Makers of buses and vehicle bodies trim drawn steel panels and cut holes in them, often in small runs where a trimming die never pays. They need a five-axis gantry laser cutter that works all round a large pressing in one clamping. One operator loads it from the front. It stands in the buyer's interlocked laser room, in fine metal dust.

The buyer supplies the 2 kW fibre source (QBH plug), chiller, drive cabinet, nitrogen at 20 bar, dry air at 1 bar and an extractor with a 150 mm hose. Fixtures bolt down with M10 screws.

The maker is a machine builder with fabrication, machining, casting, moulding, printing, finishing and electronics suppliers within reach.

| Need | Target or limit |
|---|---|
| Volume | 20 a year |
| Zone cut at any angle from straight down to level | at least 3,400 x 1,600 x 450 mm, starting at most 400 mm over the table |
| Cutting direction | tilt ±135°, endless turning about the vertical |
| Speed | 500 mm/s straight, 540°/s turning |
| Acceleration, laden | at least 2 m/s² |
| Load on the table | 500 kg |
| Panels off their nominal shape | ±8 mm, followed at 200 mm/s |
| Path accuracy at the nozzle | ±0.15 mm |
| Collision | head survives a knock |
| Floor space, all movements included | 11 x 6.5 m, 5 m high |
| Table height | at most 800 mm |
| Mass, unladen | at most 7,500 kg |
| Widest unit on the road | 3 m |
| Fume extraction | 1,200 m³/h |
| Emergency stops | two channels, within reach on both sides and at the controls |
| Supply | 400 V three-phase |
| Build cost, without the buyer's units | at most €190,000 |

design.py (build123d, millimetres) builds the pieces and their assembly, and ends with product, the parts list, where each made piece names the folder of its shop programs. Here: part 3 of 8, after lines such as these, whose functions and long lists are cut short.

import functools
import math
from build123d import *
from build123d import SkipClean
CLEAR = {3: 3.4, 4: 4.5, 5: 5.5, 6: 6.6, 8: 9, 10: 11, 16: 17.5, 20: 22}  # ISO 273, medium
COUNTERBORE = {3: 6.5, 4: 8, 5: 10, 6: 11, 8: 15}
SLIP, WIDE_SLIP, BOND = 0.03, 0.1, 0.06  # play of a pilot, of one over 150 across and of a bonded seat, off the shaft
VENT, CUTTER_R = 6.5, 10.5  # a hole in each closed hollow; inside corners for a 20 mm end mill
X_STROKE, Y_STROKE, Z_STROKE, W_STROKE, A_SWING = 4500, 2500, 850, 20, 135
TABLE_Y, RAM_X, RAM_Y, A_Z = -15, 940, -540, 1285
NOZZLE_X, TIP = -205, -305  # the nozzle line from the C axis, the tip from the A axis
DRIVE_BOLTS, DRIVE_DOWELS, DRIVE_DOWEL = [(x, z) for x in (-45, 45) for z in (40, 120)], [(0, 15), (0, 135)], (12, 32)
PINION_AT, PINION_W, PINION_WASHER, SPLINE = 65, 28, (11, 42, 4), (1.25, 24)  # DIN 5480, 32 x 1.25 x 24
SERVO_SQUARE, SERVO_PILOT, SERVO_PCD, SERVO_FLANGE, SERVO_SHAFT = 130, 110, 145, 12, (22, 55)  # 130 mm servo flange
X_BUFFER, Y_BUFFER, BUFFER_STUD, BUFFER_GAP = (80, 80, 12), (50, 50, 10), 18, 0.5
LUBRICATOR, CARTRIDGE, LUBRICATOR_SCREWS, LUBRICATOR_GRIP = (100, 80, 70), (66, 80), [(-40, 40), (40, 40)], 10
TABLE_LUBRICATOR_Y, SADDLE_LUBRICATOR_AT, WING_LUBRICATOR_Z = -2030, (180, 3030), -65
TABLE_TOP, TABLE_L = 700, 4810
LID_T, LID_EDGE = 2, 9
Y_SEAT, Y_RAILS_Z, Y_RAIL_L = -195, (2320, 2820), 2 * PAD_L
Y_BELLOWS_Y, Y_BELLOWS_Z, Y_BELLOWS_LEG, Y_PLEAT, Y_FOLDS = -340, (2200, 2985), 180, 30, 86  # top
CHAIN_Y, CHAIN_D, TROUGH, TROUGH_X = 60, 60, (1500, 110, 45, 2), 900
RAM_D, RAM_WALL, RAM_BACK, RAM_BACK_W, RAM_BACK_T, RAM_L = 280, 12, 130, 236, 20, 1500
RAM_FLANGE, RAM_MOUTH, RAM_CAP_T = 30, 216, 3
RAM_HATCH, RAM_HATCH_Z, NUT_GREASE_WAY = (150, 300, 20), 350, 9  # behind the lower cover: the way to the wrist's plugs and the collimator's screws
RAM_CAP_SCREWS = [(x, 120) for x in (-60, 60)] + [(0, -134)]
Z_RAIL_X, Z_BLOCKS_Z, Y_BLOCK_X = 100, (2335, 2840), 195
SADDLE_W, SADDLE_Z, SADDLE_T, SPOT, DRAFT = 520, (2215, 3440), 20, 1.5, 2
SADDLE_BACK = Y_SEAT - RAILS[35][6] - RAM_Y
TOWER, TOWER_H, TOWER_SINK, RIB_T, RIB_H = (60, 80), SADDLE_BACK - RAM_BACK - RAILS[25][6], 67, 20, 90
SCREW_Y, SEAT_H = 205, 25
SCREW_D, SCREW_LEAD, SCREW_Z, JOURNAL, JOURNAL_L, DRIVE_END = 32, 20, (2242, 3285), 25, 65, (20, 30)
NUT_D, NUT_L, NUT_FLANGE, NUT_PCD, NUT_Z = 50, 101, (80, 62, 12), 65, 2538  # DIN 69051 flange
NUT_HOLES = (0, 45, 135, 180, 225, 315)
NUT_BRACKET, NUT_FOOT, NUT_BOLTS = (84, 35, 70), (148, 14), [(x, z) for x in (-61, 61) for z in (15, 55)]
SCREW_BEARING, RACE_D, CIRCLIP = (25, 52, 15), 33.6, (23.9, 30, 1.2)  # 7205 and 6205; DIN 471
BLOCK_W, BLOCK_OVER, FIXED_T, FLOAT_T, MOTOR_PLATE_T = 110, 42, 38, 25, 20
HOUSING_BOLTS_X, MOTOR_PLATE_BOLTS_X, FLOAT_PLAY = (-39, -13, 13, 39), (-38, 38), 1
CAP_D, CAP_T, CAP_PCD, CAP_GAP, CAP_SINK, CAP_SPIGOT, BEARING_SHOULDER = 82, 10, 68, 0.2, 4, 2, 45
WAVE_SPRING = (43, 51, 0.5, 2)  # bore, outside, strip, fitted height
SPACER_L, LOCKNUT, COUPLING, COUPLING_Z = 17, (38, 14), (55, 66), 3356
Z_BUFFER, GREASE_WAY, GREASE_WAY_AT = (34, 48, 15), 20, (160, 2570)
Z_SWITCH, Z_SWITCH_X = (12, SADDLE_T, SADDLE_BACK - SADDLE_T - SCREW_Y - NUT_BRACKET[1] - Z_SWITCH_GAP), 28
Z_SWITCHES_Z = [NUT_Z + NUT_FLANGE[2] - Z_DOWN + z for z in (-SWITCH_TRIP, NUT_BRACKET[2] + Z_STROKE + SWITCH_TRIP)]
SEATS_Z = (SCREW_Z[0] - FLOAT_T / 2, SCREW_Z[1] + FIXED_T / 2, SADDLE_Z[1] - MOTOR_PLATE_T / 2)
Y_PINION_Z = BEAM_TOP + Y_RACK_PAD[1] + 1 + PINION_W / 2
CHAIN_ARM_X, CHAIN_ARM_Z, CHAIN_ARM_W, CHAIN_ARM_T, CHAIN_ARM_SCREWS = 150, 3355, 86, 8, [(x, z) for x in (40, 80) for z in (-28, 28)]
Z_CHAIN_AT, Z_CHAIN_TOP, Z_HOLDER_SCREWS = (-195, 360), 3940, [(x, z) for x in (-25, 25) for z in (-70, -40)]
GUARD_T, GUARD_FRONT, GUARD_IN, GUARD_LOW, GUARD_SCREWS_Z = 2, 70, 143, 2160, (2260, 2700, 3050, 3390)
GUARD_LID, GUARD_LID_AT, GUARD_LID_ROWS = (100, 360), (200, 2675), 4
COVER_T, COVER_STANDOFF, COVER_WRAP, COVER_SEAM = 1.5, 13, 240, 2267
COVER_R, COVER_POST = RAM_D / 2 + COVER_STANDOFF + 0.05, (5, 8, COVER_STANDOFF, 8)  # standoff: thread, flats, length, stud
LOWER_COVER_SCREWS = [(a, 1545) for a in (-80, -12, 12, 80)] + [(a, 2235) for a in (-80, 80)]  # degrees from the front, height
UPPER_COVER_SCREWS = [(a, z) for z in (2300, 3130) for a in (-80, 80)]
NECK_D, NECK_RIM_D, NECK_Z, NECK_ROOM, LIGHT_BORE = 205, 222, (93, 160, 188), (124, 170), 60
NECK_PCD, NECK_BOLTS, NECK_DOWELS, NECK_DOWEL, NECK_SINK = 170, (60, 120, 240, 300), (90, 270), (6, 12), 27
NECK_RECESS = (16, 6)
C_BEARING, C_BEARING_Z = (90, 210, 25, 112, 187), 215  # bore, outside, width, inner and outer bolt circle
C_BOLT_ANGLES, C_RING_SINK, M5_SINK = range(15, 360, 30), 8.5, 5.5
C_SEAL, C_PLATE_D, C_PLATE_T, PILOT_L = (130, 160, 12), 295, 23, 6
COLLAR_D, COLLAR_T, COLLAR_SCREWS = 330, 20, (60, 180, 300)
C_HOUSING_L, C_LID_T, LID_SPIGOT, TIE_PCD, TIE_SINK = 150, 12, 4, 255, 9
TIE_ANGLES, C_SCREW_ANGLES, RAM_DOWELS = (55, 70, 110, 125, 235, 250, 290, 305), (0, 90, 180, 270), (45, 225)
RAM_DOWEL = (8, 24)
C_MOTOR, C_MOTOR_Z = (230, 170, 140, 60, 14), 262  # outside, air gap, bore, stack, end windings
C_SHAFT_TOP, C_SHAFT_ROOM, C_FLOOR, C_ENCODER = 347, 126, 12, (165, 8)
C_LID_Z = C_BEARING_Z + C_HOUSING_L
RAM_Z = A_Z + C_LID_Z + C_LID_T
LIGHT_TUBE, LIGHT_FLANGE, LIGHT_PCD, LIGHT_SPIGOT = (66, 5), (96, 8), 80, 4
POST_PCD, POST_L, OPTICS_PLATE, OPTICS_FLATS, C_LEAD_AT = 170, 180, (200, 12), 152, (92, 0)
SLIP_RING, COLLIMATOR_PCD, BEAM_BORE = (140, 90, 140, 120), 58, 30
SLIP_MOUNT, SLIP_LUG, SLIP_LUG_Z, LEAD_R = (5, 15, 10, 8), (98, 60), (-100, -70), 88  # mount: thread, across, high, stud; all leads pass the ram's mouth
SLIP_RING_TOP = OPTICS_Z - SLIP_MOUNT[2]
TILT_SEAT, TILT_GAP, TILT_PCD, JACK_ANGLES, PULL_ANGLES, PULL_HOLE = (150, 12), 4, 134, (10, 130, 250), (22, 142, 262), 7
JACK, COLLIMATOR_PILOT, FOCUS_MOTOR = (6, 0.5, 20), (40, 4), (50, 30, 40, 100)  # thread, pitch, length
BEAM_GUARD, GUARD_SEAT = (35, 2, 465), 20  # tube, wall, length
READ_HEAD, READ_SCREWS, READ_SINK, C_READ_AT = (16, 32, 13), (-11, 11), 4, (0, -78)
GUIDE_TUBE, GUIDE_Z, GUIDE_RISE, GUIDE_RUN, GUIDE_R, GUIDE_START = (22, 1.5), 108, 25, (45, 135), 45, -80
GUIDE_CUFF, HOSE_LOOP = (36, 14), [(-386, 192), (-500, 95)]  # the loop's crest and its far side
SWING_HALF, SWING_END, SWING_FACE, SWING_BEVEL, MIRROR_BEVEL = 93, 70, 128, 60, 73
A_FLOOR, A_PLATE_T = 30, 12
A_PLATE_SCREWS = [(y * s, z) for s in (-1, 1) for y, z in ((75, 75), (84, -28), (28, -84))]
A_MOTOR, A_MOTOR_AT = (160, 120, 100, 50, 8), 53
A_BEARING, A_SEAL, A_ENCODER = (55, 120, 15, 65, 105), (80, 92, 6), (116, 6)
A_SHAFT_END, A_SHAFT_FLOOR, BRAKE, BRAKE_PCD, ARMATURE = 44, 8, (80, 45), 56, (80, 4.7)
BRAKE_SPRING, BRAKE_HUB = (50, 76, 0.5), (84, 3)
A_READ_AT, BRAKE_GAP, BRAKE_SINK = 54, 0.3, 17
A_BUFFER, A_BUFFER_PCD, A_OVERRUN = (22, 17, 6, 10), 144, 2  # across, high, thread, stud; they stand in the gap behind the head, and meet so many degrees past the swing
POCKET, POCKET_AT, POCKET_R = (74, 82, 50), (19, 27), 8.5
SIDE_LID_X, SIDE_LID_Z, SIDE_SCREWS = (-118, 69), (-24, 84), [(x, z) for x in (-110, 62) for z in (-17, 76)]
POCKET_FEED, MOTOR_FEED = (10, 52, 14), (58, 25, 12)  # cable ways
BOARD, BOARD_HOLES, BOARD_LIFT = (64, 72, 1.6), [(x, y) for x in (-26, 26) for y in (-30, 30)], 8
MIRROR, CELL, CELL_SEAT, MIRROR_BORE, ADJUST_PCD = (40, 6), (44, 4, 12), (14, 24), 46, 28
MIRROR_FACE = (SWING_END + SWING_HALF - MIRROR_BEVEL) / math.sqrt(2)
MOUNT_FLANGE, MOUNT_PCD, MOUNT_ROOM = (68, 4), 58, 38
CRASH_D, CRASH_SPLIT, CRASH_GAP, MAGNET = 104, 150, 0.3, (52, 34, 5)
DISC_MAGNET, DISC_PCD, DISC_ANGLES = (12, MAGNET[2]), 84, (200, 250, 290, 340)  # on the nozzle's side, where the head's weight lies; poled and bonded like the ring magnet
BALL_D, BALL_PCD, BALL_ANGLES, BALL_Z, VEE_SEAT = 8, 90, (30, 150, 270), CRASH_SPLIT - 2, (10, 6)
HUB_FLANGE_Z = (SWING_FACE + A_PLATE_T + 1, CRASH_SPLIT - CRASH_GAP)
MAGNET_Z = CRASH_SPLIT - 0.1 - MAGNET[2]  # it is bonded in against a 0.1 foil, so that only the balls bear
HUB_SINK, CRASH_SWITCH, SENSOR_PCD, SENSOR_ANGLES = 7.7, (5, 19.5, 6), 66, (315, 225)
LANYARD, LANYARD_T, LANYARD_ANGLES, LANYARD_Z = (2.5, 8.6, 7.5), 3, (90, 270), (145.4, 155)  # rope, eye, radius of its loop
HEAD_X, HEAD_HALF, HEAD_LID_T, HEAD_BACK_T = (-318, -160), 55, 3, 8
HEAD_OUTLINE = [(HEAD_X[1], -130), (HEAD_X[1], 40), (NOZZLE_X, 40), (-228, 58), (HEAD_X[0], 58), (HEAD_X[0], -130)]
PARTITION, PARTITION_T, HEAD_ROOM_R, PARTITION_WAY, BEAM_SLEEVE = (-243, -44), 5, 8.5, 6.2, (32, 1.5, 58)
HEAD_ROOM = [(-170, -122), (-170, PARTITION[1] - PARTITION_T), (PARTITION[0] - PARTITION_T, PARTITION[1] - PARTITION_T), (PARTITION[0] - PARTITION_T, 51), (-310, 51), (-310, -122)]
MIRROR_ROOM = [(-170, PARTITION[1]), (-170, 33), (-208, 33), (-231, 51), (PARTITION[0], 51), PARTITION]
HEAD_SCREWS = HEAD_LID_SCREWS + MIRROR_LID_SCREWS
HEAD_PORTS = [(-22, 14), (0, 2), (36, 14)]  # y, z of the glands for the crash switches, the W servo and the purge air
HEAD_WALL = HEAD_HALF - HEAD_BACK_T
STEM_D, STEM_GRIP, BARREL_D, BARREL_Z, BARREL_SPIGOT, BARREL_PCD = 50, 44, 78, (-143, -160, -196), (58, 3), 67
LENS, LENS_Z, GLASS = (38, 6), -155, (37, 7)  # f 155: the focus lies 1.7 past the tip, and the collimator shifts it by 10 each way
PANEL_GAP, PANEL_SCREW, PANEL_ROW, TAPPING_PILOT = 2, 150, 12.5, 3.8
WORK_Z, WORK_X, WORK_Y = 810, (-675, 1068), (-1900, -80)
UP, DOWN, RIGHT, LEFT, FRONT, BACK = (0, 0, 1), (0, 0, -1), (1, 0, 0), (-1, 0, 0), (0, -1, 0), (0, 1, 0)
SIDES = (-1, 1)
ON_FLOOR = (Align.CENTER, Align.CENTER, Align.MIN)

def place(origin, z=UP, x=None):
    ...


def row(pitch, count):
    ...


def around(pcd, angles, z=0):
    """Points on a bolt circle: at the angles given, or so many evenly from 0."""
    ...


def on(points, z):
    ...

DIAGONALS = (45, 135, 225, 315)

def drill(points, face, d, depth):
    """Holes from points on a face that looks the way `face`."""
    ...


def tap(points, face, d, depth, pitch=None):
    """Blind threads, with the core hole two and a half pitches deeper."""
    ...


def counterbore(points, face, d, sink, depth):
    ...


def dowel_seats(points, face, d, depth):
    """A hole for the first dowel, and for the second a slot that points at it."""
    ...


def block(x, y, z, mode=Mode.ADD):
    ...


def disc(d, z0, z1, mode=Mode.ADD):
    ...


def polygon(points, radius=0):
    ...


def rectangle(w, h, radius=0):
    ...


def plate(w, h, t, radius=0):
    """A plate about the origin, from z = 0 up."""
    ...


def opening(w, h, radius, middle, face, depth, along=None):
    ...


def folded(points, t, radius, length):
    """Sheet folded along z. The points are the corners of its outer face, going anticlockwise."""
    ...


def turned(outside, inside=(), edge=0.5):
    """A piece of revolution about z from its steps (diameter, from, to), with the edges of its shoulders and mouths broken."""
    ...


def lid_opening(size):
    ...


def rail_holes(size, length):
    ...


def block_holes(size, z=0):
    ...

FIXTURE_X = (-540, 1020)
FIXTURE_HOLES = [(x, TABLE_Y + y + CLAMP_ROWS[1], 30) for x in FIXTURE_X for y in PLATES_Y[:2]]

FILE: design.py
def make_fixture():
    high = WORK_Z - TABLE_TOP
    with BuildPart() as fixture:
        for x in FIXTURE_X:
            block((x - 20, x + 20), (-1640, -140), (0, 30))
            for y in (-1620, -160):
                block((x - 20, x + 20), (y - 20, y + 20), (0, high))
        for y in (-1620, -160):
            block((FIXTURE_X[0], FIXTURE_X[1] if y > -1000 else 30), (y - 20, y + 20), (0, 30))
        with Locations(Location((-150, -1700, 0), (0, 0, 27))):
            Box(420, 40, 30, align=ON_FLOOR)
        drill(FIXTURE_HOLES, UP, CLEAR[10], 30)
    return fixture.part


# ================================================================ saddle: its back on z = 0, y up from its lower edge
SADDLE_L = SADDLE_Z[1] - SADDLE_Z[0]
TOWERS = [(s * Z_RAIL_X, z - SADDLE_Z[0]) for s in SIDES for z in Z_BLOCKS_Z]
SEATS = [z - SADDLE_Z[0] for z in SEATS_Z]
SEAT_HOLES = [(x, y, 0) for y, bolts in zip(SEATS, (HOUSING_BOLTS_X, HOUSING_BOLTS_X, MOTOR_PLATE_BOLTS_X)) for x in bolts]
Y_BLOCK_HOLES = [(s * Y_BLOCK_X + x, z - SADDLE_Z[0] + y) for s in SIDES for z in Y_RAILS_Z for x, y, _ in block_holes(35)]
Y_DRIVE_HOLES, Y_DRIVE_DOWELS = ([(x, Y_PINION_Z + PINION_AT + z - SADDLE_Z[0]) for x, z in points] for points in (DRIVE_BOLTS, DRIVE_DOWELS))
Z_SWITCH_HOLES = [(Z_SWITCH_X, z - SADDLE_Z[0], SADDLE_T) for z in Z_SWITCHES_Z]
CHAIN_ARM_HOLES = [(CHAIN_ARM_X + x, CHAIN_ARM_Z + z - SADDLE_Z[0]) for x, z in CHAIN_ARM_SCREWS]
Z_HOLDER_HOLES = [(Z_CHAIN_AT[0] + x, SADDLE_L + z) for x, z in Z_HOLDER_SCREWS]
STOCK = 3  # on machined faces of the castings


def saddle_casting(stock=0):
    """The plate with its four towers, ribs and seats; with stock, as it leaves the sand."""
    lean = math.tan(math.radians(DRAFT))
    with BuildPart() as casting:
        extrude(Pos(0, SADDLE_L / 2, -stock) * rectangle(SADDLE_W + 2 * stock, SADDLE_L + 2 * stock, 8), amount=SADDLE_T + stock, dir=UP, taper=DRAFT if stock else 0)
        for x, y in TOWERS:
            extrude(Pos(x, y, SADDLE_T) * rectangle(*TOWER, 12), amount=TOWER_H - SADDLE_T + stock, dir=UP, taper=DRAFT)
        low, high = TOWERS[0][1], TOWERS[1][1] + 60
        for x in row(2 * Z_RAIL_X, 2):
            foot = Pos(x, (low + SADDLE_L - 15) / 2, SADDLE_T) * rectangle(RIB_T, SADDLE_L - 15 - low)
            crest = Pos(x, (low + high) / 2, RIB_H) * rectangle(RIB_T - 2 * lean * (RIB_H - SADDLE_T), high - low)
            loft([foot, crest], ruled=True)
        for y, long in zip(SEATS, (FLOAT_T, FIXED_T, MOTOR_PLATE_T)):
            extrude(Pos(0, y, SADDLE_T) * rectangle(BLOCK_W, long - 2, 4), amount=SEAT_H - SADDLE_T + stock, dir=UP, taper=DRAFT)
        top = casting.faces().filter_by(Plane.XY).filter_by_position(Axis.Z, SADDLE_T - 0.1, SADDLE_T + 0.1).sort_by(SortBy.AREA)[-1]
        fillet([edge for wire in top.inner_wires() for edge in wire.edges()], 4)
    return casting.part


def make_saddle():
    with BuildPart() as saddle:
        add(saddle_casting())
        counterbore([(x + u, y + v, 0) for x, y in TOWERS for u, v, _ in block_holes(25)], DOWN, 6, TOWER_SINK, TOWER_H)
        drill(on(Y_BLOCK_HOLES, SADDLE_T), UP, CLEAR[8], SADDLE_T)
        drill(on(Y_BLOCK_HOLES, SADDLE_T), UP, 18, SPOT)  # spot faces
        drill(SEAT_HOLES, DOWN, CLEAR[8], SEAT_H)
        drill(on(Y_DRIVE_HOLES, 0), DOWN, 10, SADDLE_T)
        drill(on(Y_DRIVE_DOWELS, 0), DOWN, DRIVE_DOWEL[0], SADDLE_T)
        drill(Z_SWITCH_HOLES, UP, Z_SWITCH[0], SADDLE_T)
        drill([(s * GREASE_WAY_AT[0], GREASE_WAY_AT[1] - SADDLE_Z[0], 0) for s in SIDES], DOWN, GREASE_WAY, SADDLE_T)
        drill([(SADDLE_LUBRICATOR_AT[0] + x, SADDLE_LUBRICATOR_AT[1] + y - SADDLE_Z[0], 0) for x, y in LUBRICATOR_SCREWS], DOWN, 5, SADDLE_T)
        drill(on(CHAIN_ARM_HOLES + Z_HOLDER_HOLES, 0), DOWN, 6, SADDLE_T)
        for side in SIDES:
            tap([(side * SADDLE_W / 2, z - SADDLE_Z[0], SADDLE_T / 2) for z in GUARD_SCREWS_Z], (side, 0, 0), 5, 12)
    return saddle.part


GUARD_LID_SCREWS = [(x, y, LID_T) for x in row(GUARD_LID[0] - 2 * LID_EDGE, 2) for y in row((GUARD_LID[1] - 2 * LID_EDGE) / (GUARD_LID_ROWS - 1), GUARD_LID_ROWS)]


def make_saddle_lid():
    with BuildPart() as lid:
        plate(*GUARD_LID, LID_T, 4)
        drill(GUARD_LID_SCREWS, UP, CLEAR[5], LID_T)
    return lid.part


def make_saddle_cover(side):
    """From the ram's axis, and up from its lower edge."""
    out, high = side * (SADDLE_W / 2 + GUARD_T), SADDLE_Z[1] - GUARD_LOW
    with BuildPart() as cover:
        folded([(side * GUARD_IN, GUARD_FRONT), (out, GUARD_FRONT), (out, SADDLE_BACK)][::side], GUARD_T, GUARD_T, high)
        block((out, out - side * GUARD_T), (Y_BELLOWS_Y - RAM_Y - 4, SADDLE_BACK), (0, SADDLE_Z[0] - GUARD_LOW), Mode.SUBTRACT)
        drill([(out, SADDLE_BACK - SADDLE_T / 2, z - GUARD_LOW) for z in GUARD_SCREWS_Z], (side, 0, 0), CLEAR[5], GUARD_T)
        middle = Vector(side * GUARD_LID_AT[0], GUARD_FRONT, GUARD_LID_AT[1] - GUARD_LOW)
        opening(*lid_opening(GUARD_LID), middle, FRONT, GUARD_T, RIGHT)
        drill([middle + (x, 0, z) for x, z, _ in GUARD_LID_SCREWS], FRONT, TAPPING_PILOT, GUARD_T)
    return cover.part


CHAIN_REACH = CHAIN_Y - RAM_Y - SADDLE_BACK


def make_chain_arm():
    """Its foot lies on y = 0, against the saddle's back."""
    high = CHAIN_ARM_W
    with BuildPart() as arm:
        folded([(0, CHAIN_REACH + high / 2), (0, 0), (100, 0)], CHAIN_ARM_T, CHAIN_ARM_T + 1, high)
        drill([(x, 0, high / 2 + z) for x, z in CHAIN_ARM_SCREWS], FRONT, CLEAR[6], CHAIN_ARM_T)
        drill([(0, CHAIN_REACH, high / 2)], LEFT, CHAIN_D + 2, CHAIN_ARM_T)
    return arm.part


def make_z_chain_holder():
    wide = CHAIN_ARM_W
    reach = Z_CHAIN_AT[1] - SADDLE_BACK
    with BuildPart() as holder:
        folded([(reach + wide / 2, 0), (0, 0), (0, -85)], CHAIN_ARM_T, CHAIN_ARM_T + 1, wide)
        drill([(0, z, wide / 2 + x) for x, z in Z_HOLDER_SCREWS], LEFT, CLEAR[6], CHAIN_ARM_T)
        drill([(reach, 0, wide / 2)], BACK, CHAIN_D + 2, CHAIN_ARM_T)
    return holder.part


# ================================================================ Z drive: z along the screw, +y toward the saddle
SEAT_Y = SADDLE_BACK - SEAT_H - SCREW_Y


def screw_block(w, over, t, bolts):
    with BuildSketch() as outline:
        Polygon((-w / 2, SEAT_Y), (-w / 2, -over), (w / 2, -over), (w / 2, SEAT_Y), align=None)
        chamfer(outline.vertices().group_by(Axis.Y)[0], 8)
    extrude(outline.sketch, amount=t, dir=UP)
    tap([(x, SEAT_Y, t / 2) for x in bolts], BACK, 8, 17)


def make_bearing_housing(t, deep):
    """The bearings go in from z = 0, where the cap closes it."""
    with BuildPart() as housing:
        screw_block(BLOCK_W, BLOCK_OVER, t, HOUSING_BOLTS_X)
        disc(SCREW_BEARING[1], 0, deep, Mode.SUBTRACT)
        chamfer(housing.edges().filter_by(GeomType.CIRCLE).filter_by(lambda e: e.radius > 20).sort_by(Axis.Z)[0], 0.5)
        disc(BEARING_SHOULDER, 0, t, Mode.SUBTRACT)
        tap(around(CAP_PCD, DIAGONALS), DOWN, 6, 13)
    return housing.part


def make_fixed_housing():
    return make_bearing_housing(FIXED_T, 2 * SCREW_BEARING[2] + CAP_SPIGOT)


def make_floating_housing():
    """Screw and saddle grow unlike as they warm: the bearing slides both ways, on its wave spring."""
    return make_bearing_housing(FLOAT_T, CAP_SPIGOT + FLOAT_PLAY + SCREW_BEARING[2] + WAVE_SPRING[3])


def make_bearing_cap():
    foot = -CAP_T - CAP_GAP
    with BuildPart() as cap:
        turned([(CAP_D, foot, -CAP_GAP), (SCREW_BEARING[1] - SLIP, -CAP_GAP, CAP_SPIGOT)], [(SCREW_D + 4, foot, 0), (BEARING_SHOULDER, 0, CAP_SPIGOT)])
        counterbore(around(CAP_PCD, DIAGONALS, foot), DOWN, 6, CAP_SINK, CAP_T)
    return cap.part


def make_bearing_spacer():
    with BuildPart() as spacer:
        turned([(33, 0, SPACER_L)], [(JOURNAL + 0.1, 0, SPACER_L)])
    return spacer.part


def make_wave_spring():
    bore, d, t, high = WAVE_SPRING
    with BuildPart() as spring:
        turned([(d, 0, high)], [(bore, 0, high)], edge=0)
        for k in range(6):  # three crests up and three down
            with Locations(Location((0, 0, t if k % 2 else 0), (0, 0, 60 * k))):
                Cylinder(d, high - t, arc_size=50, align=Align.MIN, mode=Mode.SUBTRACT)
    return spring.part


def make_circlip(bore, d, t, gap):
    with BuildPart() as clip:
        turned([(d, 0, t)], [(bore, 0, t)], edge=0)
        block((-gap / 2, gap / 2), (0, d), (0, t), Mode.SUBTRACT)
    return clip.part


def make_z_motor_plate():
    with BuildPart() as mount:
        screw_block(SERVO_SQUARE + 4, SERVO_SQUARE / 2 + 2, MOTOR_PLATE_T, MOTOR_PLATE_BOLTS_X)
        disc(SERVO_PILOT, MOTOR_PLATE_T - 5.5, MOTOR_PLATE_T, Mode.SUBTRACT)
        disc(COUPLING[0] + 7, 0, MOTOR_PLATE_T, Mode.SUBTRACT)
        drill(around(SERVO_PCD, DIAGONALS, MOTOR_PLATE_T), UP, 8, MOTOR_PLATE_T)
    return mount.part


BEARINGS_Z = SCREW_Z[1] + CAP_SPIGOT
SCREW_L = BEARINGS_Z - SCREW_Z[0] + CAP_SPIGOT + FLOAT_PLAY


def make_ball_screw():
    """From the shoulder for its fixed bearings."""
    with BuildPart() as screw:
        turned([(JOURNAL, -SCREW_L - 20, -SCREW_L), (SCREW_D, -SCREW_L, 0), (JOURNAL, 0, JOURNAL_L), (DRIVE_END[0], JOURNAL_L, JOURNAL_L + DRIVE_END[1])])
        disc(JOURNAL + 2, -SCREW_L - 16.3, -SCREW_L - 15, Mode.SUBTRACT)
        disc(CIRCLIP[0], -SCREW_L - 16.3, -SCREW_L - 15)  # groove for a DIN 471 circlip
    return screw.part


def make_ball_nut():
    with BuildPart() as nut:
        disc(NUT_FLANGE[0], 0, NUT_FLANGE[2])
        block((-50, 50), (-NUT_FLANGE[1] / 2, NUT_FLANGE[1] / 2), (0, NUT_FLANGE[2]), Mode.INTERSECT)
        disc(NUT_D - SLIP, 0, NUT_L)
        disc(SCREW_D + 0.2, 0, NUT_L, Mode.SUBTRACT)
        drill(around(NUT_PCD, NUT_HOLES), DOWN, CLEAR[8], NUT_FLANGE[2])
    return nut.part


def make_nut_bracket():
    w, over, high = NUT_BRACKET
    foot = RAM_BACK - SCREW_Y
    half = [(NUT_FOOT[0] / 2, foot), (NUT_FOOT[0] / 2, foot + NUT_FOOT[1]), (w / 2, foot + NUT_FOOT[1]), (w / 2, over)]
    with BuildPart() as bracket:
        with BuildSketch() as outline:
            Polygon(*half, *[(-x, y) for x, y in half[::-1]], align=None)
            fillet(outline.vertices().filter_by(lambda v: abs(abs(v.X) - w / 2) < 0.1 and v.Y < 0), CUTTER_R)
        extrude(amount=high)
        disc(NUT_D, 0, high, Mode.SUBTRACT)
        tap(around(NUT_PCD, NUT_HOLES), DOWN, 8, 16)
        drill([(x, foot, z) for x, z in NUT_BOLTS], FRONT, CLEAR[8], NUT_FOOT[1])
    return bracket.part


def make_locknut():
    with BuildPart() as nut:
        turned([(LOCKNUT[0], 0, LOCKNUT[1])], [(JOURNAL, 0, LOCKNUT[1])])
        with PolarLocations(LOCKNUT[0] / 2, 4):
            Box(4, 5, 2 * LOCKNUT[1], mode=Mode.SUBTRACT)
    return nut.part


def make_coupling():
    d, long = COUPLING
    with BuildPart() as coupling:
        turned([(d, 0, 24), (d - 10, 24, long - 24), (d, long - 24, long)], [(DRIVE_END[0], 0, 27), (SERVO_SHAFT[0], 27, long)], edge=0)
    return coupling.part


# ================================================================ ram: z up from its lower end, its flat back toward +y
def ram_section(inset, back):
    with BuildSketch() as section:
        with BuildLine():
            r, w = RAM_D / 2 - inset, RAM_BACK_W / 2 - inset
            ThreePointArc((-r, 0), (0, -r), (r, 0))
            Polyline((r, 0), (w + (RAM_BACK - back) * (RAM_D - RAM_BACK_W) / 2 / RAM_BACK, back), (-w - (RAM_BACK - back) * (RAM_D - RAM_BACK_W) / 2 / RAM_BACK, back), (-r, 0))
        make_face()
        if inset:
            fillet(section.vertices().group_by(Axis.Y)[-1], 20)
    return section.sketch


def ram_core(past=0):
    with BuildPart() as core:
        extrude(Pos(0, 0, RAM_FLANGE) * ram_section(RAM_WALL, RAM_BACK - RAM_BACK_T), amount=RAM_L - RAM_FLANGE + past, dir=UP)
        disc(RAM_MOUTH, -past, RAM_FLANGE)
    return core.part


def cover_screw(angle, z, r):
    return place((r * math.sin(a := math.radians(angle)), -r * math.cos(a), z), (math.sin(a), -math.cos(a), 0), UP)


def radial_tap(angle, z, r, d, depth, through=False):
    at = cover_screw(angle, z, r)
    (drill if through else tap)([at.position], at.z_axis.direction, d, depth)


def make_ram():
    with BuildPart() as ram:
        extrude(ram_section(0, RAM_BACK), amount=RAM_L, dir=UP)
        add(ram_core(), mode=Mode.SUBTRACT)
        tap([(s * Z_RAIL_X, RAM_BACK, RAM_L / 2 + z) for s in SIDES for z in rail_holes(25, RAM_L)], BACK, 6, 14)
        drill([(x, RAM_BACK, NUT_Z + NUT_FLANGE[2] + z - RAM_Z) for x, z in NUT_BOLTS], BACK, 8, RAM_BACK_T)
        tap(around(TIE_PCD, TIE_ANGLES), DOWN, 8, 20)
        drill(around(TIE_PCD, RAM_DOWELS), DOWN, RAM_DOWEL[0], 14)
        drill([(0, RAM_BACK, NUT_Z + NUT_FLANGE[2] / 2 - RAM_Z)], BACK, NUT_GREASE_WAY, RAM_BACK_T)
        opening(*RAM_HATCH, (0, -RAM_D / 2, RAM_HATCH_Z), FRONT, RAM_D / 4, RIGHT)
        tap(on(RAM_CAP_SCREWS, RAM_L), UP, 5, 11)
        for angle, z in LOWER_COVER_SCREWS + UPPER_COVER_SCREWS:
            if z > RAM_Z:
                radial_tap(angle, z - RAM_Z, RAM_D / 2, 5, RAM_WALL + 1, through=True)
    return ram.part


def make_ram_cap():
    with BuildPart() as cap:
        with BuildSketch():
            Circle(COVER_R + COVER_T)
            with Locations((0, RAM_BACK + RAM_D / 2)):
                Rectangle(2 * RAM_D, RAM_D, mode=Mode.SUBTRACT)
        extrude(amount=RAM_CAP_T)
        drill([(0, 0, RAM_CAP_T)], UP, CHAIN_D + 2, RAM_CAP_T)
        drill(on(RAM_CAP_SCREWS, RAM_CAP_T), UP, CLEAR[5], RAM_CAP_T)
    return cap.part


LOWER_COVER_Z, UPPER_COVER_Z = (A_Z + C_BEARING_Z + COLLAR_T + 0.5, COVER_SEAM - 0.75), (COVER_SEAM + 0.75, RAM_Z + RAM_L - 1)


def make_ram_cover(span, screws):
    with BuildPart() as cover:
        with BuildSketch():
            with BuildLine():
                CenterArc((0, 0), COVER_R + COVER_T, -90 - COVER_WRAP / 2, COVER_WRAP)
                offset(amount=COVER_T, side=Side.LEFT)
            make_face()
        extrude(amount=span[1] - span[0])
        for angle, z in screws:
            at = cover_screw(angle, z - span[0], COVER_R + COVER_T)
            drill([at.position], at.z_axis.direction, CLEAR[6], 2 * COVER_T)
    return cover.part


# ================================================================ C unit: z up from the A axis
C_INNER_BOLTS, C_OUTER_BOLTS = around(C_BEARING[3], C_BOLT_ANGLES), around(C_BEARING[4], C_BOLT_ANGLES)
C_TOP = C_BEARING_Z + C_BEARING[2]
C_PLATE_Z = C_BEARING_Z - C_PLATE_T


def make_neck():
    foot, rim, top = NECK_Z
    with BuildPart() as neck:
        turned([(NECK_D, foot, rim), (NECK_RIM_D, rim, top), (C_SEAL[0], top, C_BEARING_Z), (C_BEARING[0] - SLIP, C_BEARING_Z, C_BEARING_Z + PILOT_L)], [(NECK_ROOM[0], foot, NECK_ROOM[1]), (LIGHT_BORE, NECK_ROOM[1], C_BEARING_Z + PILOT_L)], edge=1)
        tap(on(C_INNER_BOLTS, C_BEARING_Z), UP, 8, 20)
        counterbore(around(NECK_PCD, NECK_BOLTS, top), UP, 6, NECK_SINK, top - foot)
        dowel_seats(around(NECK_PCD, NECK_DOWELS, foot), DOWN, *NECK_DOWEL)
        for x, y, z in around(NECK_RIM_D, DIAGONALS, (rim + top) / 2):
            drill([(x, y, z)], (x, y, 0), *NECK_RECESS)
        drill([(-NECK_D / 2, 0, GUIDE_Z)], LEFT, GUIDE_TUBE[0] + 0.1, NECK_D / 2 + GUIDE_START)
        drill([(-NECK_D / 2, 0, GUIDE_Z)], LEFT, GUIDE_TUBE[0] - 2 * GUIDE_TUBE[1], NECK_D / 2 - 40)
    return neck.part


def make_c_plate():
    with BuildPart() as seat:
        turned([(C_PLATE_D, C_PLATE_Z, C_BEARING_Z), (C_MOTOR[0] - WIDE_SLIP, C_BEARING_Z, C_BEARING_Z + PILOT_L)],
               [(C_SEAL[1], C_PLATE_Z, C_PLATE_Z + C_SEAL[2]), (C_SEAL[0] + 8, C_PLATE_Z + C_SEAL[2], C_BEARING_Z - 2), (160, C_BEARING_Z - 2, C_BEARING_Z), (C_BEARING[1], C_BEARING_Z, C_BEARING_Z + PILOT_L)], edge=0.6)
        tap(on(C_OUTER_BOLTS, C_BEARING_Z), UP, 8, 16)
        counterbore(around(TIE_PCD, TIE_ANGLES, C_PLATE_Z), DOWN, 8, TIE_SINK, C_PLATE_T)
        counterbore(around(TIE_PCD, C_SCREW_ANGLES, C_PLATE_Z), DOWN, 5, TIE_SINK, C_PLATE_T)
    return seat.part


def make_c_housing():
    with BuildPart() as housing:
        turned([(RAM_D, C_BEARING_Z, C_LID_Z)], [(C_MOTOR[0], C_BEARING_Z, C_BEARING_Z + PILOT_L + 1), (C_MOTOR[0] - 6, C_BEARING_Z + PILOT_L + 1, C_MOTOR_Z), (C_MOTOR[0], C_MOTOR_Z, C_LID_Z)], edge=0.8)
        drill(around(TIE_PCD, TIE_ANGLES, C_LID_Z), UP, CLEAR[8], C_HOUSING_L)
        tap(around(TIE_PCD, C_SCREW_ANGLES, C_LID_Z), UP, 5, 12)
        tap(around(TIE_PCD, C_SCREW_ANGLES, C_BEARING_Z), DOWN, 5, 13)
        for angle, z in LOWER_COVER_SCREWS[:4]:
            radial_tap(angle, z - A_Z, RAM_D / 2, 5, 10)
    return housing.part


def make_collar():
    with BuildPart() as collar:
        turned([(COLLAR_D, 0, COLLAR_T)], [(RAM_D + 0.6, 0, COLLAR_T)], edge=0)
        for angle in COLLAR_SCREWS:
            radial_tap(angle, COLLAR_T / 2, COLLAR_D / 2, 6, (COLLAR_D - RAM_D) / 2 + 1, through=True)
    return collar.part


def make_c_shaft():
    floor = C_TOP + C_FLOOR
    with BuildPart() as shaft:
        turned([(C_BEARING[0] - SLIP, C_TOP - PILOT_L, C_TOP), (138, C_TOP, C_TOP + 4), (C_MOTOR[2] + 8, C_TOP + 4, C_MOTOR_Z), (C_MOTOR[2] - BOND, C_MOTOR_Z, C_SHAFT_TOP)], [(LIGHT_BORE, C_TOP - PILOT_L, floor), (C_SHAFT_ROOM + 2, floor, C_SHAFT_TOP)], edge=0.8)
        drill(on(C_INNER_BOLTS, floor), UP, CLEAR[8], C_FLOOR)
        tap(around(LIGHT_PCD, DIAGONALS, floor), UP, 4, 10)
    return shaft.part


def read_head_holes(at, z):
    return [(at[0] + s * (at[1] != 0), at[1] + s * (at[0] != 0), z) for s in READ_SCREWS]

def make_c_lid():
    top = C_LID_Z + C_LID_T
    with BuildPart() as lid:
        turned([(C_MOTOR[0] - WIDE_SLIP, C_LID_Z - LID_SPIGOT, C_LID_Z), (RAM_D, C_LID_Z, top)], [(LIGHT_TUBE[0] + 8, C_LID_Z - LID_SPIGOT, top)], edge=0.8)
        drill(around(TIE_PCD, TIE_ANGLES, top), UP, CLEAR[8], C_LID_T)
        counterbore(around(TIE_PCD, C_SCREW_ANGLES, top), UP, 5, C_LID_T / 2, C_LID_T)
        dowel_seats(around(TIE_PCD, RAM_DOWELS, top), UP, RAM_DOWEL[0], C_LID_T)
        drill(around(POST_PCD, DIAGONALS, top), UP, 8, C_LID_T + LID_SPIGOT)
        drill([(*C_LEAD_AT, top)], UP, 16, C_LID_T + LID_SPIGOT)
        drill([(*C_READ_AT, top)], UP, 9, C_LID_T + LID_SPIGOT)
        drill(read_head_holes(C_READ_AT, top), UP, CLEAR[3], C_LID_T + LID_SPIGOT)
    return lid.part


def make_light_tube():
    """It turns the slip ring; the head's lines run down between it and the beam guard."""
    foot, wall = C_TOP + C_FLOOR, LIGHT_TUBE[1]
    with BuildPart() as tube:
        turned([(LIGHT_BORE - SLIP, foot - LIGHT_SPIGOT, foot), (LIGHT_FLANGE[0], foot, foot + LIGHT_FLANGE[1]), (LIGHT_TUBE[0], foot + LIGHT_FLANGE[1], SLIP_RING_Z + 15)],
               [(LIGHT_TUBE[0] - 2 * wall, foot - LIGHT_SPIGOT, SLIP_RING_Z + 15)], edge=0.5)
        drill(around(LIGHT_PCD, DIAGONALS, foot), DOWN, CLEAR[4], LIGHT_FLANGE[1])
    return tube.part


SLIP_RING_Z = SLIP_RING_TOP - SLIP_RING[2] - 15


def make_beam_guard(size=BEAM_GUARD):
    """It stands in the swing housing and keeps hoses and cables out of the light; a shorter one shuts the light off from the W drive."""
    d, wall, long = size
    with BuildPart() as tube:
        turned([(d, 0, long)], [(d - 2 * wall, 0, long)], edge=0)
    return tube.part


def make_optics_plate():
    """The leads pass its four flats."""
    d, t = OPTICS_PLATE
    with BuildPart() as bridge:
        with BuildSketch():
            Circle(d / 2)
            Rectangle(OPTICS_FLATS, OPTICS_FLATS, mode=Mode.INTERSECT)
            Circle(BEAM_BORE / 2 + 2, mode=Mode.SUBTRACT)
        extrude(amount=t)
        drill(around(POST_PCD, DIAGONALS, t), UP, CLEAR[8], t)
        drill(around(SLIP_RING[3], 4, t), UP, CLEAR[5], t)
        drill(around(TILT_PCD, PULL_ANGLES, t), UP, 5, t)
    return bridge.part


def make_collimator_seat():
    """Three fine screws tilt it and three in wide holes let it shift and lock it, until the light lies on the C axis."""
    d, t = TILT_SEAT
    with BuildPart() as seat:
        turned([(d, 0, t)], [(COLLIMATOR_PILOT[0], 0, t)])
        drill(around(TILT_PCD, JACK_ANGLES, t), UP, JACK[0], t)
        drill(around(TILT_PCD, PULL_ANGLES, t), UP, PULL_HOLE, t)
        drill(around(COLLIMATOR_PCD, DIAGONALS, t), UP, 4, t)
    return seat.part


def make_slip_ring_mount():
    """On these the stator follows its rotor, and leaves the optics plate unstrained."""
    thread, d, high, stud = SLIP_MOUNT
    with BuildPart() as mount:
        turned([(thread, -stud, 0), (d, 0, high)], edge=0)
        drill([(0, 0, high)], UP, thread, high / 2)
    return mount.part


def make_slip_ring_stator():
    d, rotor, long, pcd = SLIP_RING
    with BuildPart() as stator:
        turned([(d, -long, 0)], [(rotor + 0.2, -long, -6), (BEAM_BORE + 10, -6, 0)], edge=1)
        block((-SLIP_LUG[0], -pcd / 2), (-SLIP_LUG[1] / 2, SLIP_LUG[1] / 2), SLIP_LUG_Z)  # its terminal boxes
        block((-SLIP_LUG[1] / 2, SLIP_LUG[1] / 2), (pcd / 2, SLIP_LUG[0]), SLIP_LUG_Z)
        drill(around(pcd, 4), UP, 5, 12)
    return stator.part


def make_slip_ring_rotor():
    _, d, long, _ = SLIP_RING
    with BuildPart() as rotor:
        turned([(d + 10, -long - 15, -long - 0.5), (d, -long - 0.5, -6.2)], [(LIGHT_TUBE[0] + 0.1, -long - 15, -long + 0.5), (LIGHT_BORE - 4, -long + 0.5, -6.2)], edge=0)
        drill([(d / 2 + 5, 0, -long - 8)], RIGHT, 6, (d + 10 - LIGHT_TUBE[0]) / 2 + 1)
    return rotor.part


def make_collimator():
    with BuildPart() as collimator:
        (pilot, long), (reach, wide, *span) = COLLIMATOR_PILOT, FOCUS_MOTOR
        turned([(pilot - SLIP, -long, 0), (70, 0, 8), (46, 8, 130), (36, 130, 160), (24, 160, 240)], [(BEAM_BORE, -long, 100), (6, 100, 240)], edge=1)
        block((BEAM_BORE / 2 + 1, reach), (-wide / 2, wide / 2), span)  # the motor that sets the focus
        drill(around(COLLIMATOR_PCD, DIAGONALS, 8), UP, CLEAR[4], 8)
    return collimator.part


def make_stator(motor):
    d, gap, _, stack, ends = motor
    with BuildPart() as stator:
        turned([(d - BOND, 0, stack)], [(gap + 1, 0, stack)], edge=0)
    return stator.part


def make_windings(motor):
    """The end windings on one side of the stack."""
    d, gap, _, _, ends = motor
    with BuildPart() as windings:
        turned([(d - 10, 0, ends)], [(gap + 4, 0, ends)], edge=0)
        fillet(windings.edges().filter_by(GeomType.CIRCLE).group_by(Axis.Z)[-1], 0.4 * ends)
    return windings.part


def make_rotor(motor):
    _, gap, bore, stack, _ = motor
    with BuildPart() as rotor:
        turned([(gap - 0.4, 0, stack)], [(bore, 0, stack)], edge=0)
        with PolarLocations(gap / 2, 2 * round(gap / 8)):
            Box(6, 1.5, 2 * stack, mode=Mode.SUBTRACT)  # the gaps between its magnets
    return rotor.part


def make_outer_ring(bearing, screw, angles, sink):
    bore, d, wide, inner, outer = bearing
    with BuildPart() as ring:
        turned([(d, 0, wide)], [((inner + outer) / 2 + 0.2, 0, wide)], edge=0.4)
        drill(around(outer, angles, wide), UP, CLEAR[screw], wide)
        drill(around(outer, angles, wide), UP, COUNTERBORE[screw] - 0.6, sink)
    return ring.part


def make_inner_ring(bearing, hole, angles):
    bore, d, wide, inner, outer = bearing
    with BuildPart() as ring:
        turned([((inner + outer) / 2, 0, wide)], [(bore, 0, wide)], edge=0.4)
        drill(around(inner, angles, wide), UP, hole, wide)
    return ring.part


def make_read_head(through):
    with BuildPart() as head:
        plate(*READ_HEAD, 2)
        drill([(0, y, 0) for y in READ_SCREWS], DOWN, CLEAR[3] if through else 3, READ_HEAD[2] if through else 10)
        if through:
            drill([(0, y, READ_HEAD[2]) for y in READ_SCREWS], UP, 6, READ_SINK)
    return head.part


GUIDE_KNEE = GUIDE_START - GUIDE_RUN[0]
GUIDE_WAY = Vector(-math.cos(math.radians(GUIDE_RISE)), 0, math.sin(math.radians(GUIDE_RISE)))
GUIDE_END = Vector(GUIDE_KNEE, 0, GUIDE_Z) + GUIDE_WAY * (GUIDE_RUN[1] + 20)


def make_guide_tube():
    with BuildPart() as tube:
        with BuildLine() as path:
            FilletPolyline((GUIDE_START, 0, GUIDE_Z), (GUIDE_KNEE, 0, GUIDE_Z), GUIDE_END, radius=GUIDE_R)
        with BuildSketch(Plane((GUIDE_START, 0, GUIDE_Z), z_dir=LEFT)):
            Circle(GUIDE_TUBE[0] / 2)
            Circle(GUIDE_TUBE[0] / 2 - GUIDE_TUBE[1], mode=Mode.SUBTRACT)
        sweep(path=path.line)
    return tube.part


def make_guide_cuff():
    with BuildPart() as cuff:
        turned([(GUIDE_CUFF[0], -10, GUIDE_CUFF[1] - 10)], [(GUIDE_TUBE[0] + 0.1, -10, 0), (GUIDE_TUBE[0] - 2 * GUIDE_TUBE[1], 0, GUIDE_CUFF[1] - 10)], edge=1)
    return cuff.part


# ================================================================ swing housing: from the point where C and A cross
SWING_OUTLINE = [(-SWING_HALF, SWING_HALF), (-SWING_HALF, SWING_BEVEL - SWING_HALF), (SWING_BEVEL - SWING_HALF, -SWING_HALF), (SWING_HALF - SWING_BEVEL, -SWING_HALF), (SWING_HALF, SWING_BEVEL - SWING_HALF), (SWING_HALF, SWING_HALF)]
A_FRAME = place((0, 0, 0), LEFT, FRONT)  # z outward along A, y up
MIRROR_1 = place((0, 0, 0), (1, 0, -1), BACK)  # z from the mirror's face toward its back
MIRROR_2 = place((NOZZLE_X, 0, 0), (-1, 0, 1), BACK)
A_STACK_END, A_BEARING_Z = A_MOTOR_AT + A_MOTOR[3], SWING_FACE - A_BEARING[2]


def seen(frame, points):
    return [(frame * Pos(*p)).position for p in points]


def make_swing_housing():
    with BuildPart() as housing:
        extrude(Plane.YZ.offset(-SWING_FACE) * polygon(SWING_OUTLINE), amount=SWING_FACE + SWING_END, dir=RIGHT)
        with Locations(MIRROR_1 * Pos(0, 0, MIRROR_FACE)):
            Box(300, 300, 100, align=ON_FLOOR, mode=Mode.SUBTRACT)
        drill([(-SWING_FACE, 0, 0)], LEFT, A_MOTOR[0], SWING_FACE - A_MOTOR_AT)
        drill([(-SWING_FACE, 0, 0)], LEFT, A_MOTOR[0] - 6, SWING_FACE - A_FLOOR)
        drill([(-A_FLOOR, 0, 0)], LEFT, BEAM_BORE, A_FLOOR)
        drill([(0, 0, SWING_HALF)], UP, BEAM_BORE, SWING_HALF)
        drill([(0, 0, SWING_HALF)], UP, BEAM_GUARD[0] + 0.2, GUARD_SEAT)
        drill(seen(MIRROR_1, [(0, 0, MIRROR_FACE)]), (1, 0, -1), MIRROR_BORE, MIRROR_FACE + 8)
        tap(seen(MIRROR_1, around(MOUNT_PCD, DIAGONALS, MIRROR_FACE)), (1, 0, -1), 4, 10)
        tap(seen(A_FRAME, on(A_PLATE_SCREWS, SWING_FACE)), LEFT, 5, 11)
        tap(seen(A_FRAME, around(BRAKE_PCD, DIAGONALS, A_FLOOR)), LEFT, 4, 9)
        tap(seen(A_FRAME, read_head_holes((0, -A_READ_AT), A_FLOOR)), LEFT, 3, 8)
        tap(around(NECK_PCD, NECK_BOLTS, SWING_HALF), UP, 6, 14)
        drill(around(NECK_PCD, NECK_DOWELS, SWING_HALF), UP, 6, 10)
        for side in SIDES:
            face, floor = (0, side, 0), side * (SWING_HALF - POCKET[2])
            opening(*POCKET[:2], POCKET_R, (POCKET_AT[0], side * SWING_HALF, POCKET_AT[1]), face, POCKET[2], RIGHT)
            tap([(x, side * SWING_HALF, z) for x, z in SIDE_SCREWS], face, 4, 8)
            drill([(POCKET_FEED[0], side * POCKET_FEED[1], SWING_HALF)], UP, POCKET_FEED[2], 30)
            drill([(-A_FLOOR, side * MOTOR_FEED[0], MOTOR_FEED[1])], LEFT, MOTOR_FEED[2], 14)
        tap([(POCKET_AT[0] + x, POCKET[2] - SWING_HALF, POCKET_AT[1] + z) for x, z in BOARD_HOLES], FRONT, 3, 7)
    return housing.part


def make_side_lid():
    with BuildPart() as lid:
        (left, right), (low, top) = SIDE_LID_X, SIDE_LID_Z
        extrude(polygon([(left, low), (right, low), (right, top), (left, top)], 5), amount=LID_T / 2, both=True)
        drill(on(SIDE_SCREWS, LID_T / 2), UP, CLEAR[4], LID_T)
    return lid.part


def make_board():
    with BuildPart() as board:
        plate(*BOARD, 6)
        drill(on(BOARD_HOLES, BOARD[2]), UP, 3.2, BOARD[2])
    return board.part


def make_mirror_mount():
    """The cup that carries the first mirror; z from the mirror's face."""
    top = MIRROR_FACE + MOUNT_FLANGE[1]
    with BuildPart() as mount:
        turned([(MIRROR_BORE - BOND, CELL_SEAT[0], MIRROR_FACE), (MOUNT_FLANGE[0], MIRROR_FACE, top)], [(0, *CELL_SEAT), (MOUNT_ROOM, CELL_SEAT[1], top)])
        drill([(0, 0, CELL_SEAT[0])], DOWN, CLEAR[4], CELL_SEAT[1] - CELL_SEAT[0])
        drill(around(MOUNT_PCD, DIAGONALS, top), UP, CLEAR[4], MOUNT_FLANGE[1])
        drill(around(ADJUST_PCD, 3, CELL_SEAT[0]), DOWN, 4, CELL_SEAT[1] - CELL_SEAT[0])
    return mount.part


def make_mirror_cell():
    d, front, back = CELL
    with BuildPart() as cell:
        turned([(d, front, back)], edge=0.4)
        disc(MIRROR[0] + 0.1, front, MIRROR[1], Mode.SUBTRACT)
        drill([(0, 0, back)], UP, 4, back - MIRROR[1])
    return cell.part


def make_glass(d, t):
    with BuildPart() as glass:
        disc(d, 0, t)
    return glass.part


def make_lens():
    d, t = LENS
    with BuildPart() as lens:
        with BuildSketch(Plane.XZ):
            with BuildLine():
                Polyline((0, t + 2), (0, 0), (d / 2, 0), (d / 2, t), (d / 2 - 2.5, t))
                TangentArc((0, t + 2), (d / 2 - 2.5, t), tangent=(1, 0))
            make_face()
        revolve()
    return lens.part


# ---- A unit: z outward along the axis
A_STOP = A_SWING + A_OVERRUN + 2 * math.degrees(math.asin((A_BUFFER[0] + BUFFER_GAP) / A_BUFFER_PCD))
PLATE_BUFFERS, HEAD_BUFFER = around(A_BUFFER_PCD, [270 - s * A_STOP for s in SIDES], SWING_FACE + A_PLATE_T), around(A_BUFFER_PCD, [270], -HEAD_X[1])


def make_a_buffer():
    """A steel pin with a foot, a stud and a hexagon socket, cast round with polyurethane."""
    d, high, thread, stud = A_BUFFER
    with BuildPart() as buffer:
        turned([(thread, -stud, 0), (d, 0, high)])
        with BuildSketch(Plane.XY.offset(high)):
            RegularPolygon(2.5, 6, major_radius=False)
        extrude(amount=-thread, mode=Mode.SUBTRACT)
    return buffer.part


def make_a_plate():
    outer = SWING_FACE + A_PLATE_T
    with BuildPart() as seat:
        extrude(Pos(0, 0, SWING_FACE) * polygon(SWING_OUTLINE), amount=A_PLATE_T, dir=UP)
        disc(A_MOTOR[0] - WIDE_SLIP, SWING_FACE - PILOT_L, SWING_FACE)
        disc(A_BEARING[1], SWING_FACE - PILOT_L, SWING_FACE, Mode.SUBTRACT)
        disc(A_SEAL[0] + 8, SWING_FACE, outer, Mode.SUBTRACT)
        disc(A_SEAL[1], outer - A_SEAL[2], outer, Mode.SUBTRACT)
        drill(around(A_BEARING[4], 8, outer), UP, 5, A_PLATE_T)
        counterbore(on(A_PLATE_SCREWS, outer), UP, 5, M5_SINK, A_PLATE_T)
        tap(PLATE_BUFFERS, UP, A_BUFFER[2], A_BUFFER[3] + 2)
    return seat.part


# The brake's leaf spring is riveted to armature and hub in turn; the magnet draws the armature across the gap when the current fails.
ARMATURE_Z = A_FLOOR + BRAKE[1] + BRAKE_GAP
BRAKE_HUB_Z = ARMATURE_Z + ARMATURE[1] + BRAKE_SPRING[2]


def make_a_shaft():
    floor, seat = A_BEARING_Z - A_SHAFT_FLOOR, BRAKE_HUB_Z + BRAKE_HUB[1]
    with BuildPart() as shaft:
        turned([(A_MOTOR[2] - BOND, A_SHAFT_END, A_STACK_END), (A_MOTOR[2] + 6, A_STACK_END, A_BEARING_Z - 2), (76, A_BEARING_Z - 2, A_BEARING_Z), (A_BEARING[0] - SLIP, A_BEARING_Z, A_BEARING_Z + 5)],
               [(BRAKE_HUB[0], A_SHAFT_END, seat), (78, seat, floor), (BEAM_BORE, floor, A_BEARING_Z + 5)])
        drill(around(A_BEARING[3], DIAGONALS, floor), DOWN, CLEAR[5], A_SHAFT_FLOOR)
    return shaft.part


def make_brake_magnet():
    with BuildPart() as magnet:
        turned([(BRAKE[0], 0, BRAKE[1])], [(BEAM_BORE + 2, 0, BRAKE[1])])
        counterbore(around(BRAKE_PCD, DIAGONALS, BRAKE[1]), UP, 4, BRAKE_SINK, BRAKE[1])
    return magnet.part


def make_crash_hub():
    """Hub and ring stay soft for the magnets' flux, and meet only on three balls in hard vees, with 1,240 N."""
    back, face = HUB_FLANGE_Z
    with BuildPart() as hub:
        turned([(A_BEARING[0] - SLIP, SWING_FACE - 5, SWING_FACE), (76, SWING_FACE, SWING_FACE + 2), (A_SEAL[0], SWING_FACE + 2, back), (CRASH_D, back, face)],
               [(BEAM_BORE, SWING_FACE - 5, MAGNET_Z), (MAGNET[0] + 0.1, MAGNET_Z, face)])
        counterbore(around(A_BEARING[3], 4, face), UP, 5, HUB_SINK, face - SWING_FACE)
        drill(around(BALL_PCD, BALL_ANGLES, face), UP, BALL_D + 0.1, face - BALL_Z + BALL_D / 2)
        drill(around(DISC_PCD, DISC_ANGLES, face), UP, DISC_MAGNET[0] + 0.1, face - MAGNET_Z)
        for angle in LANYARD_ANGLES:
            radial_tap(angle, LANYARD_Z[0], CRASH_D / 2, 4, 9)
    return hub.part


def make_crash_ring():
    back = -HEAD_X[1]
    with BuildPart() as ring:
        turned([(CRASH_D, CRASH_SPLIT, back), (BEAM_BORE + 6 - SLIP, back, back + 4)], [(BEAM_BORE, CRASH_SPLIT, back + 4)])
        counterbore(around(A_BEARING[3], 4, CRASH_SPLIT), DOWN, 5, M5_SINK, back - CRASH_SPLIT)
        drill(around(BALL_PCD, BALL_ANGLES, CRASH_SPLIT), DOWN, VEE_SEAT[0] + 0.1, VEE_SEAT[1])
        drill(around(SENSOR_PCD, SENSOR_ANGLES, CRASH_SPLIT), DOWN, CLEAR[5], back - CRASH_SPLIT)
        for angle in LANYARD_ANGLES:
            radial_tap(angle, LANYARD_Z[1], CRASH_D / 2, 4, 9)
    return ring.part


def make_vee_seat():
    """Its groove of 90 degrees runs along x; the ball lies on both flanks."""
    (d, high), apex = VEE_SEAT, BALL_Z - CRASH_SPLIT + BALL_D / math.sqrt(2)
    with BuildPart() as seat:
        turned([(d, 0, high)], edge=0.3)
        extrude(Plane.YZ * polygon([(-apex, 0), (apex, 0), (0, apex)]), amount=d, both=True, mode=Mode.SUBTRACT)
    return seat.part


def make_lanyard():
    """It catches the head when the magnets let go. The first eye lies on the origin, the second along x."""
    (rope, eye, r), span = LANYARD, LANYARD_Z[1] - LANYARD_Z[0]
    start, eyes = eye / 2 - 1.5, [(0, 0, 0), (span, 0, 0)]
    with BuildPart() as lanyard:
        with BuildLine(Plane.XY.offset(LANYARD_T / 2)) as path:
            ThreePointArc((0, start), (span / 2, start + r + math.sqrt(r ** 2 - span ** 2 / 4)), (span, start))
        with BuildSketch(Plane(path.line @ 0, z_dir=path.line % 0)):
            Circle(rope / 2)
        sweep(path=path.line)
        with Locations(*eyes):
            Cylinder(eye / 2, LANYARD_T, align=ON_FLOOR)
        drill(eyes, DOWN, CLEAR[4], LANYARD_T)
    return lanyard.part


# ================================================================ cutting head: from the point where C and A cross
HEAD_FRONT = HEAD_LID_T - HEAD_HALF
RIGHT_WALL, LEFT_WALL, HEAD_FLOOR = HEAD_X[1] - HEAD_ROOM[0][0], HEAD_ROOM[-1][0] - HEAD_X[0], HEAD_ROOM[0][1] - HEAD_OUTLINE[0][1]


def side_view(points, y, radius=0):
    return Plane.XZ.offset(-y) * polygon(points, radius)


def head_outline():
    with BuildSketch() as outline:
        Polygon(*HEAD_OUTLINE, align=None)
        fillet(outline.vertices().filter_by(lambda v: abs(v.X - NOZZLE_X) < 0.1), CUTTER_R)
    return outline.sketch


def make_head_frame():
    with BuildPart() as frame:
        extrude(Plane.XZ.offset(-HEAD_FRONT) * head_outline(), amount=HEAD_WALL - HEAD_FRONT, dir=BACK)
        for room in (HEAD_ROOM, MIRROR_ROOM):
            extrude(side_view(room, HEAD_FRONT, HEAD_ROOM_R), amount=HEAD_WALL - HEAD_FRONT, dir=BACK, mode=Mode.SUBTRACT)
        for y, face in ((HEAD_FRONT, FRONT), (HEAD_WALL, BACK)):
            tap([(x, y, z) for x, z in HEAD_SCREWS], face, 3, 9)
        drill([(HEAD_X[1], 0, 0)], RIGHT, BEAM_BORE + 6, RIGHT_WALL)
        drill(seen(A_FRAME, around(A_BEARING[3], 4, -HEAD_X[1]) + around(SENSOR_PCD, SENSOR_ANGLES, -HEAD_X[1])), RIGHT, 5, RIGHT_WALL)
        drill(seen(A_FRAME, HEAD_BUFFER), RIGHT, A_BUFFER[2], RIGHT_WALL)
        drill([(NOZZLE_X, 0, HEAD_OUTLINE[0][1])], DOWN, STEM_D + 1, HEAD_FLOOR)
        drill([(HEAD_X[0], y, z) for y, z in HEAD_PORTS], LEFT, 10, LEFT_WALL)
        drill([(PARTITION[0] - PARTITION_T, y, z) for y, z in HEAD_PORTS[::2]], LEFT, PARTITION_WAY, PARTITION_T)
        drill([(NOZZLE_X, 0, PARTITION[1])], UP, BEAM_SLEEVE[0] + 0.2, PARTITION_T)
    return frame.part
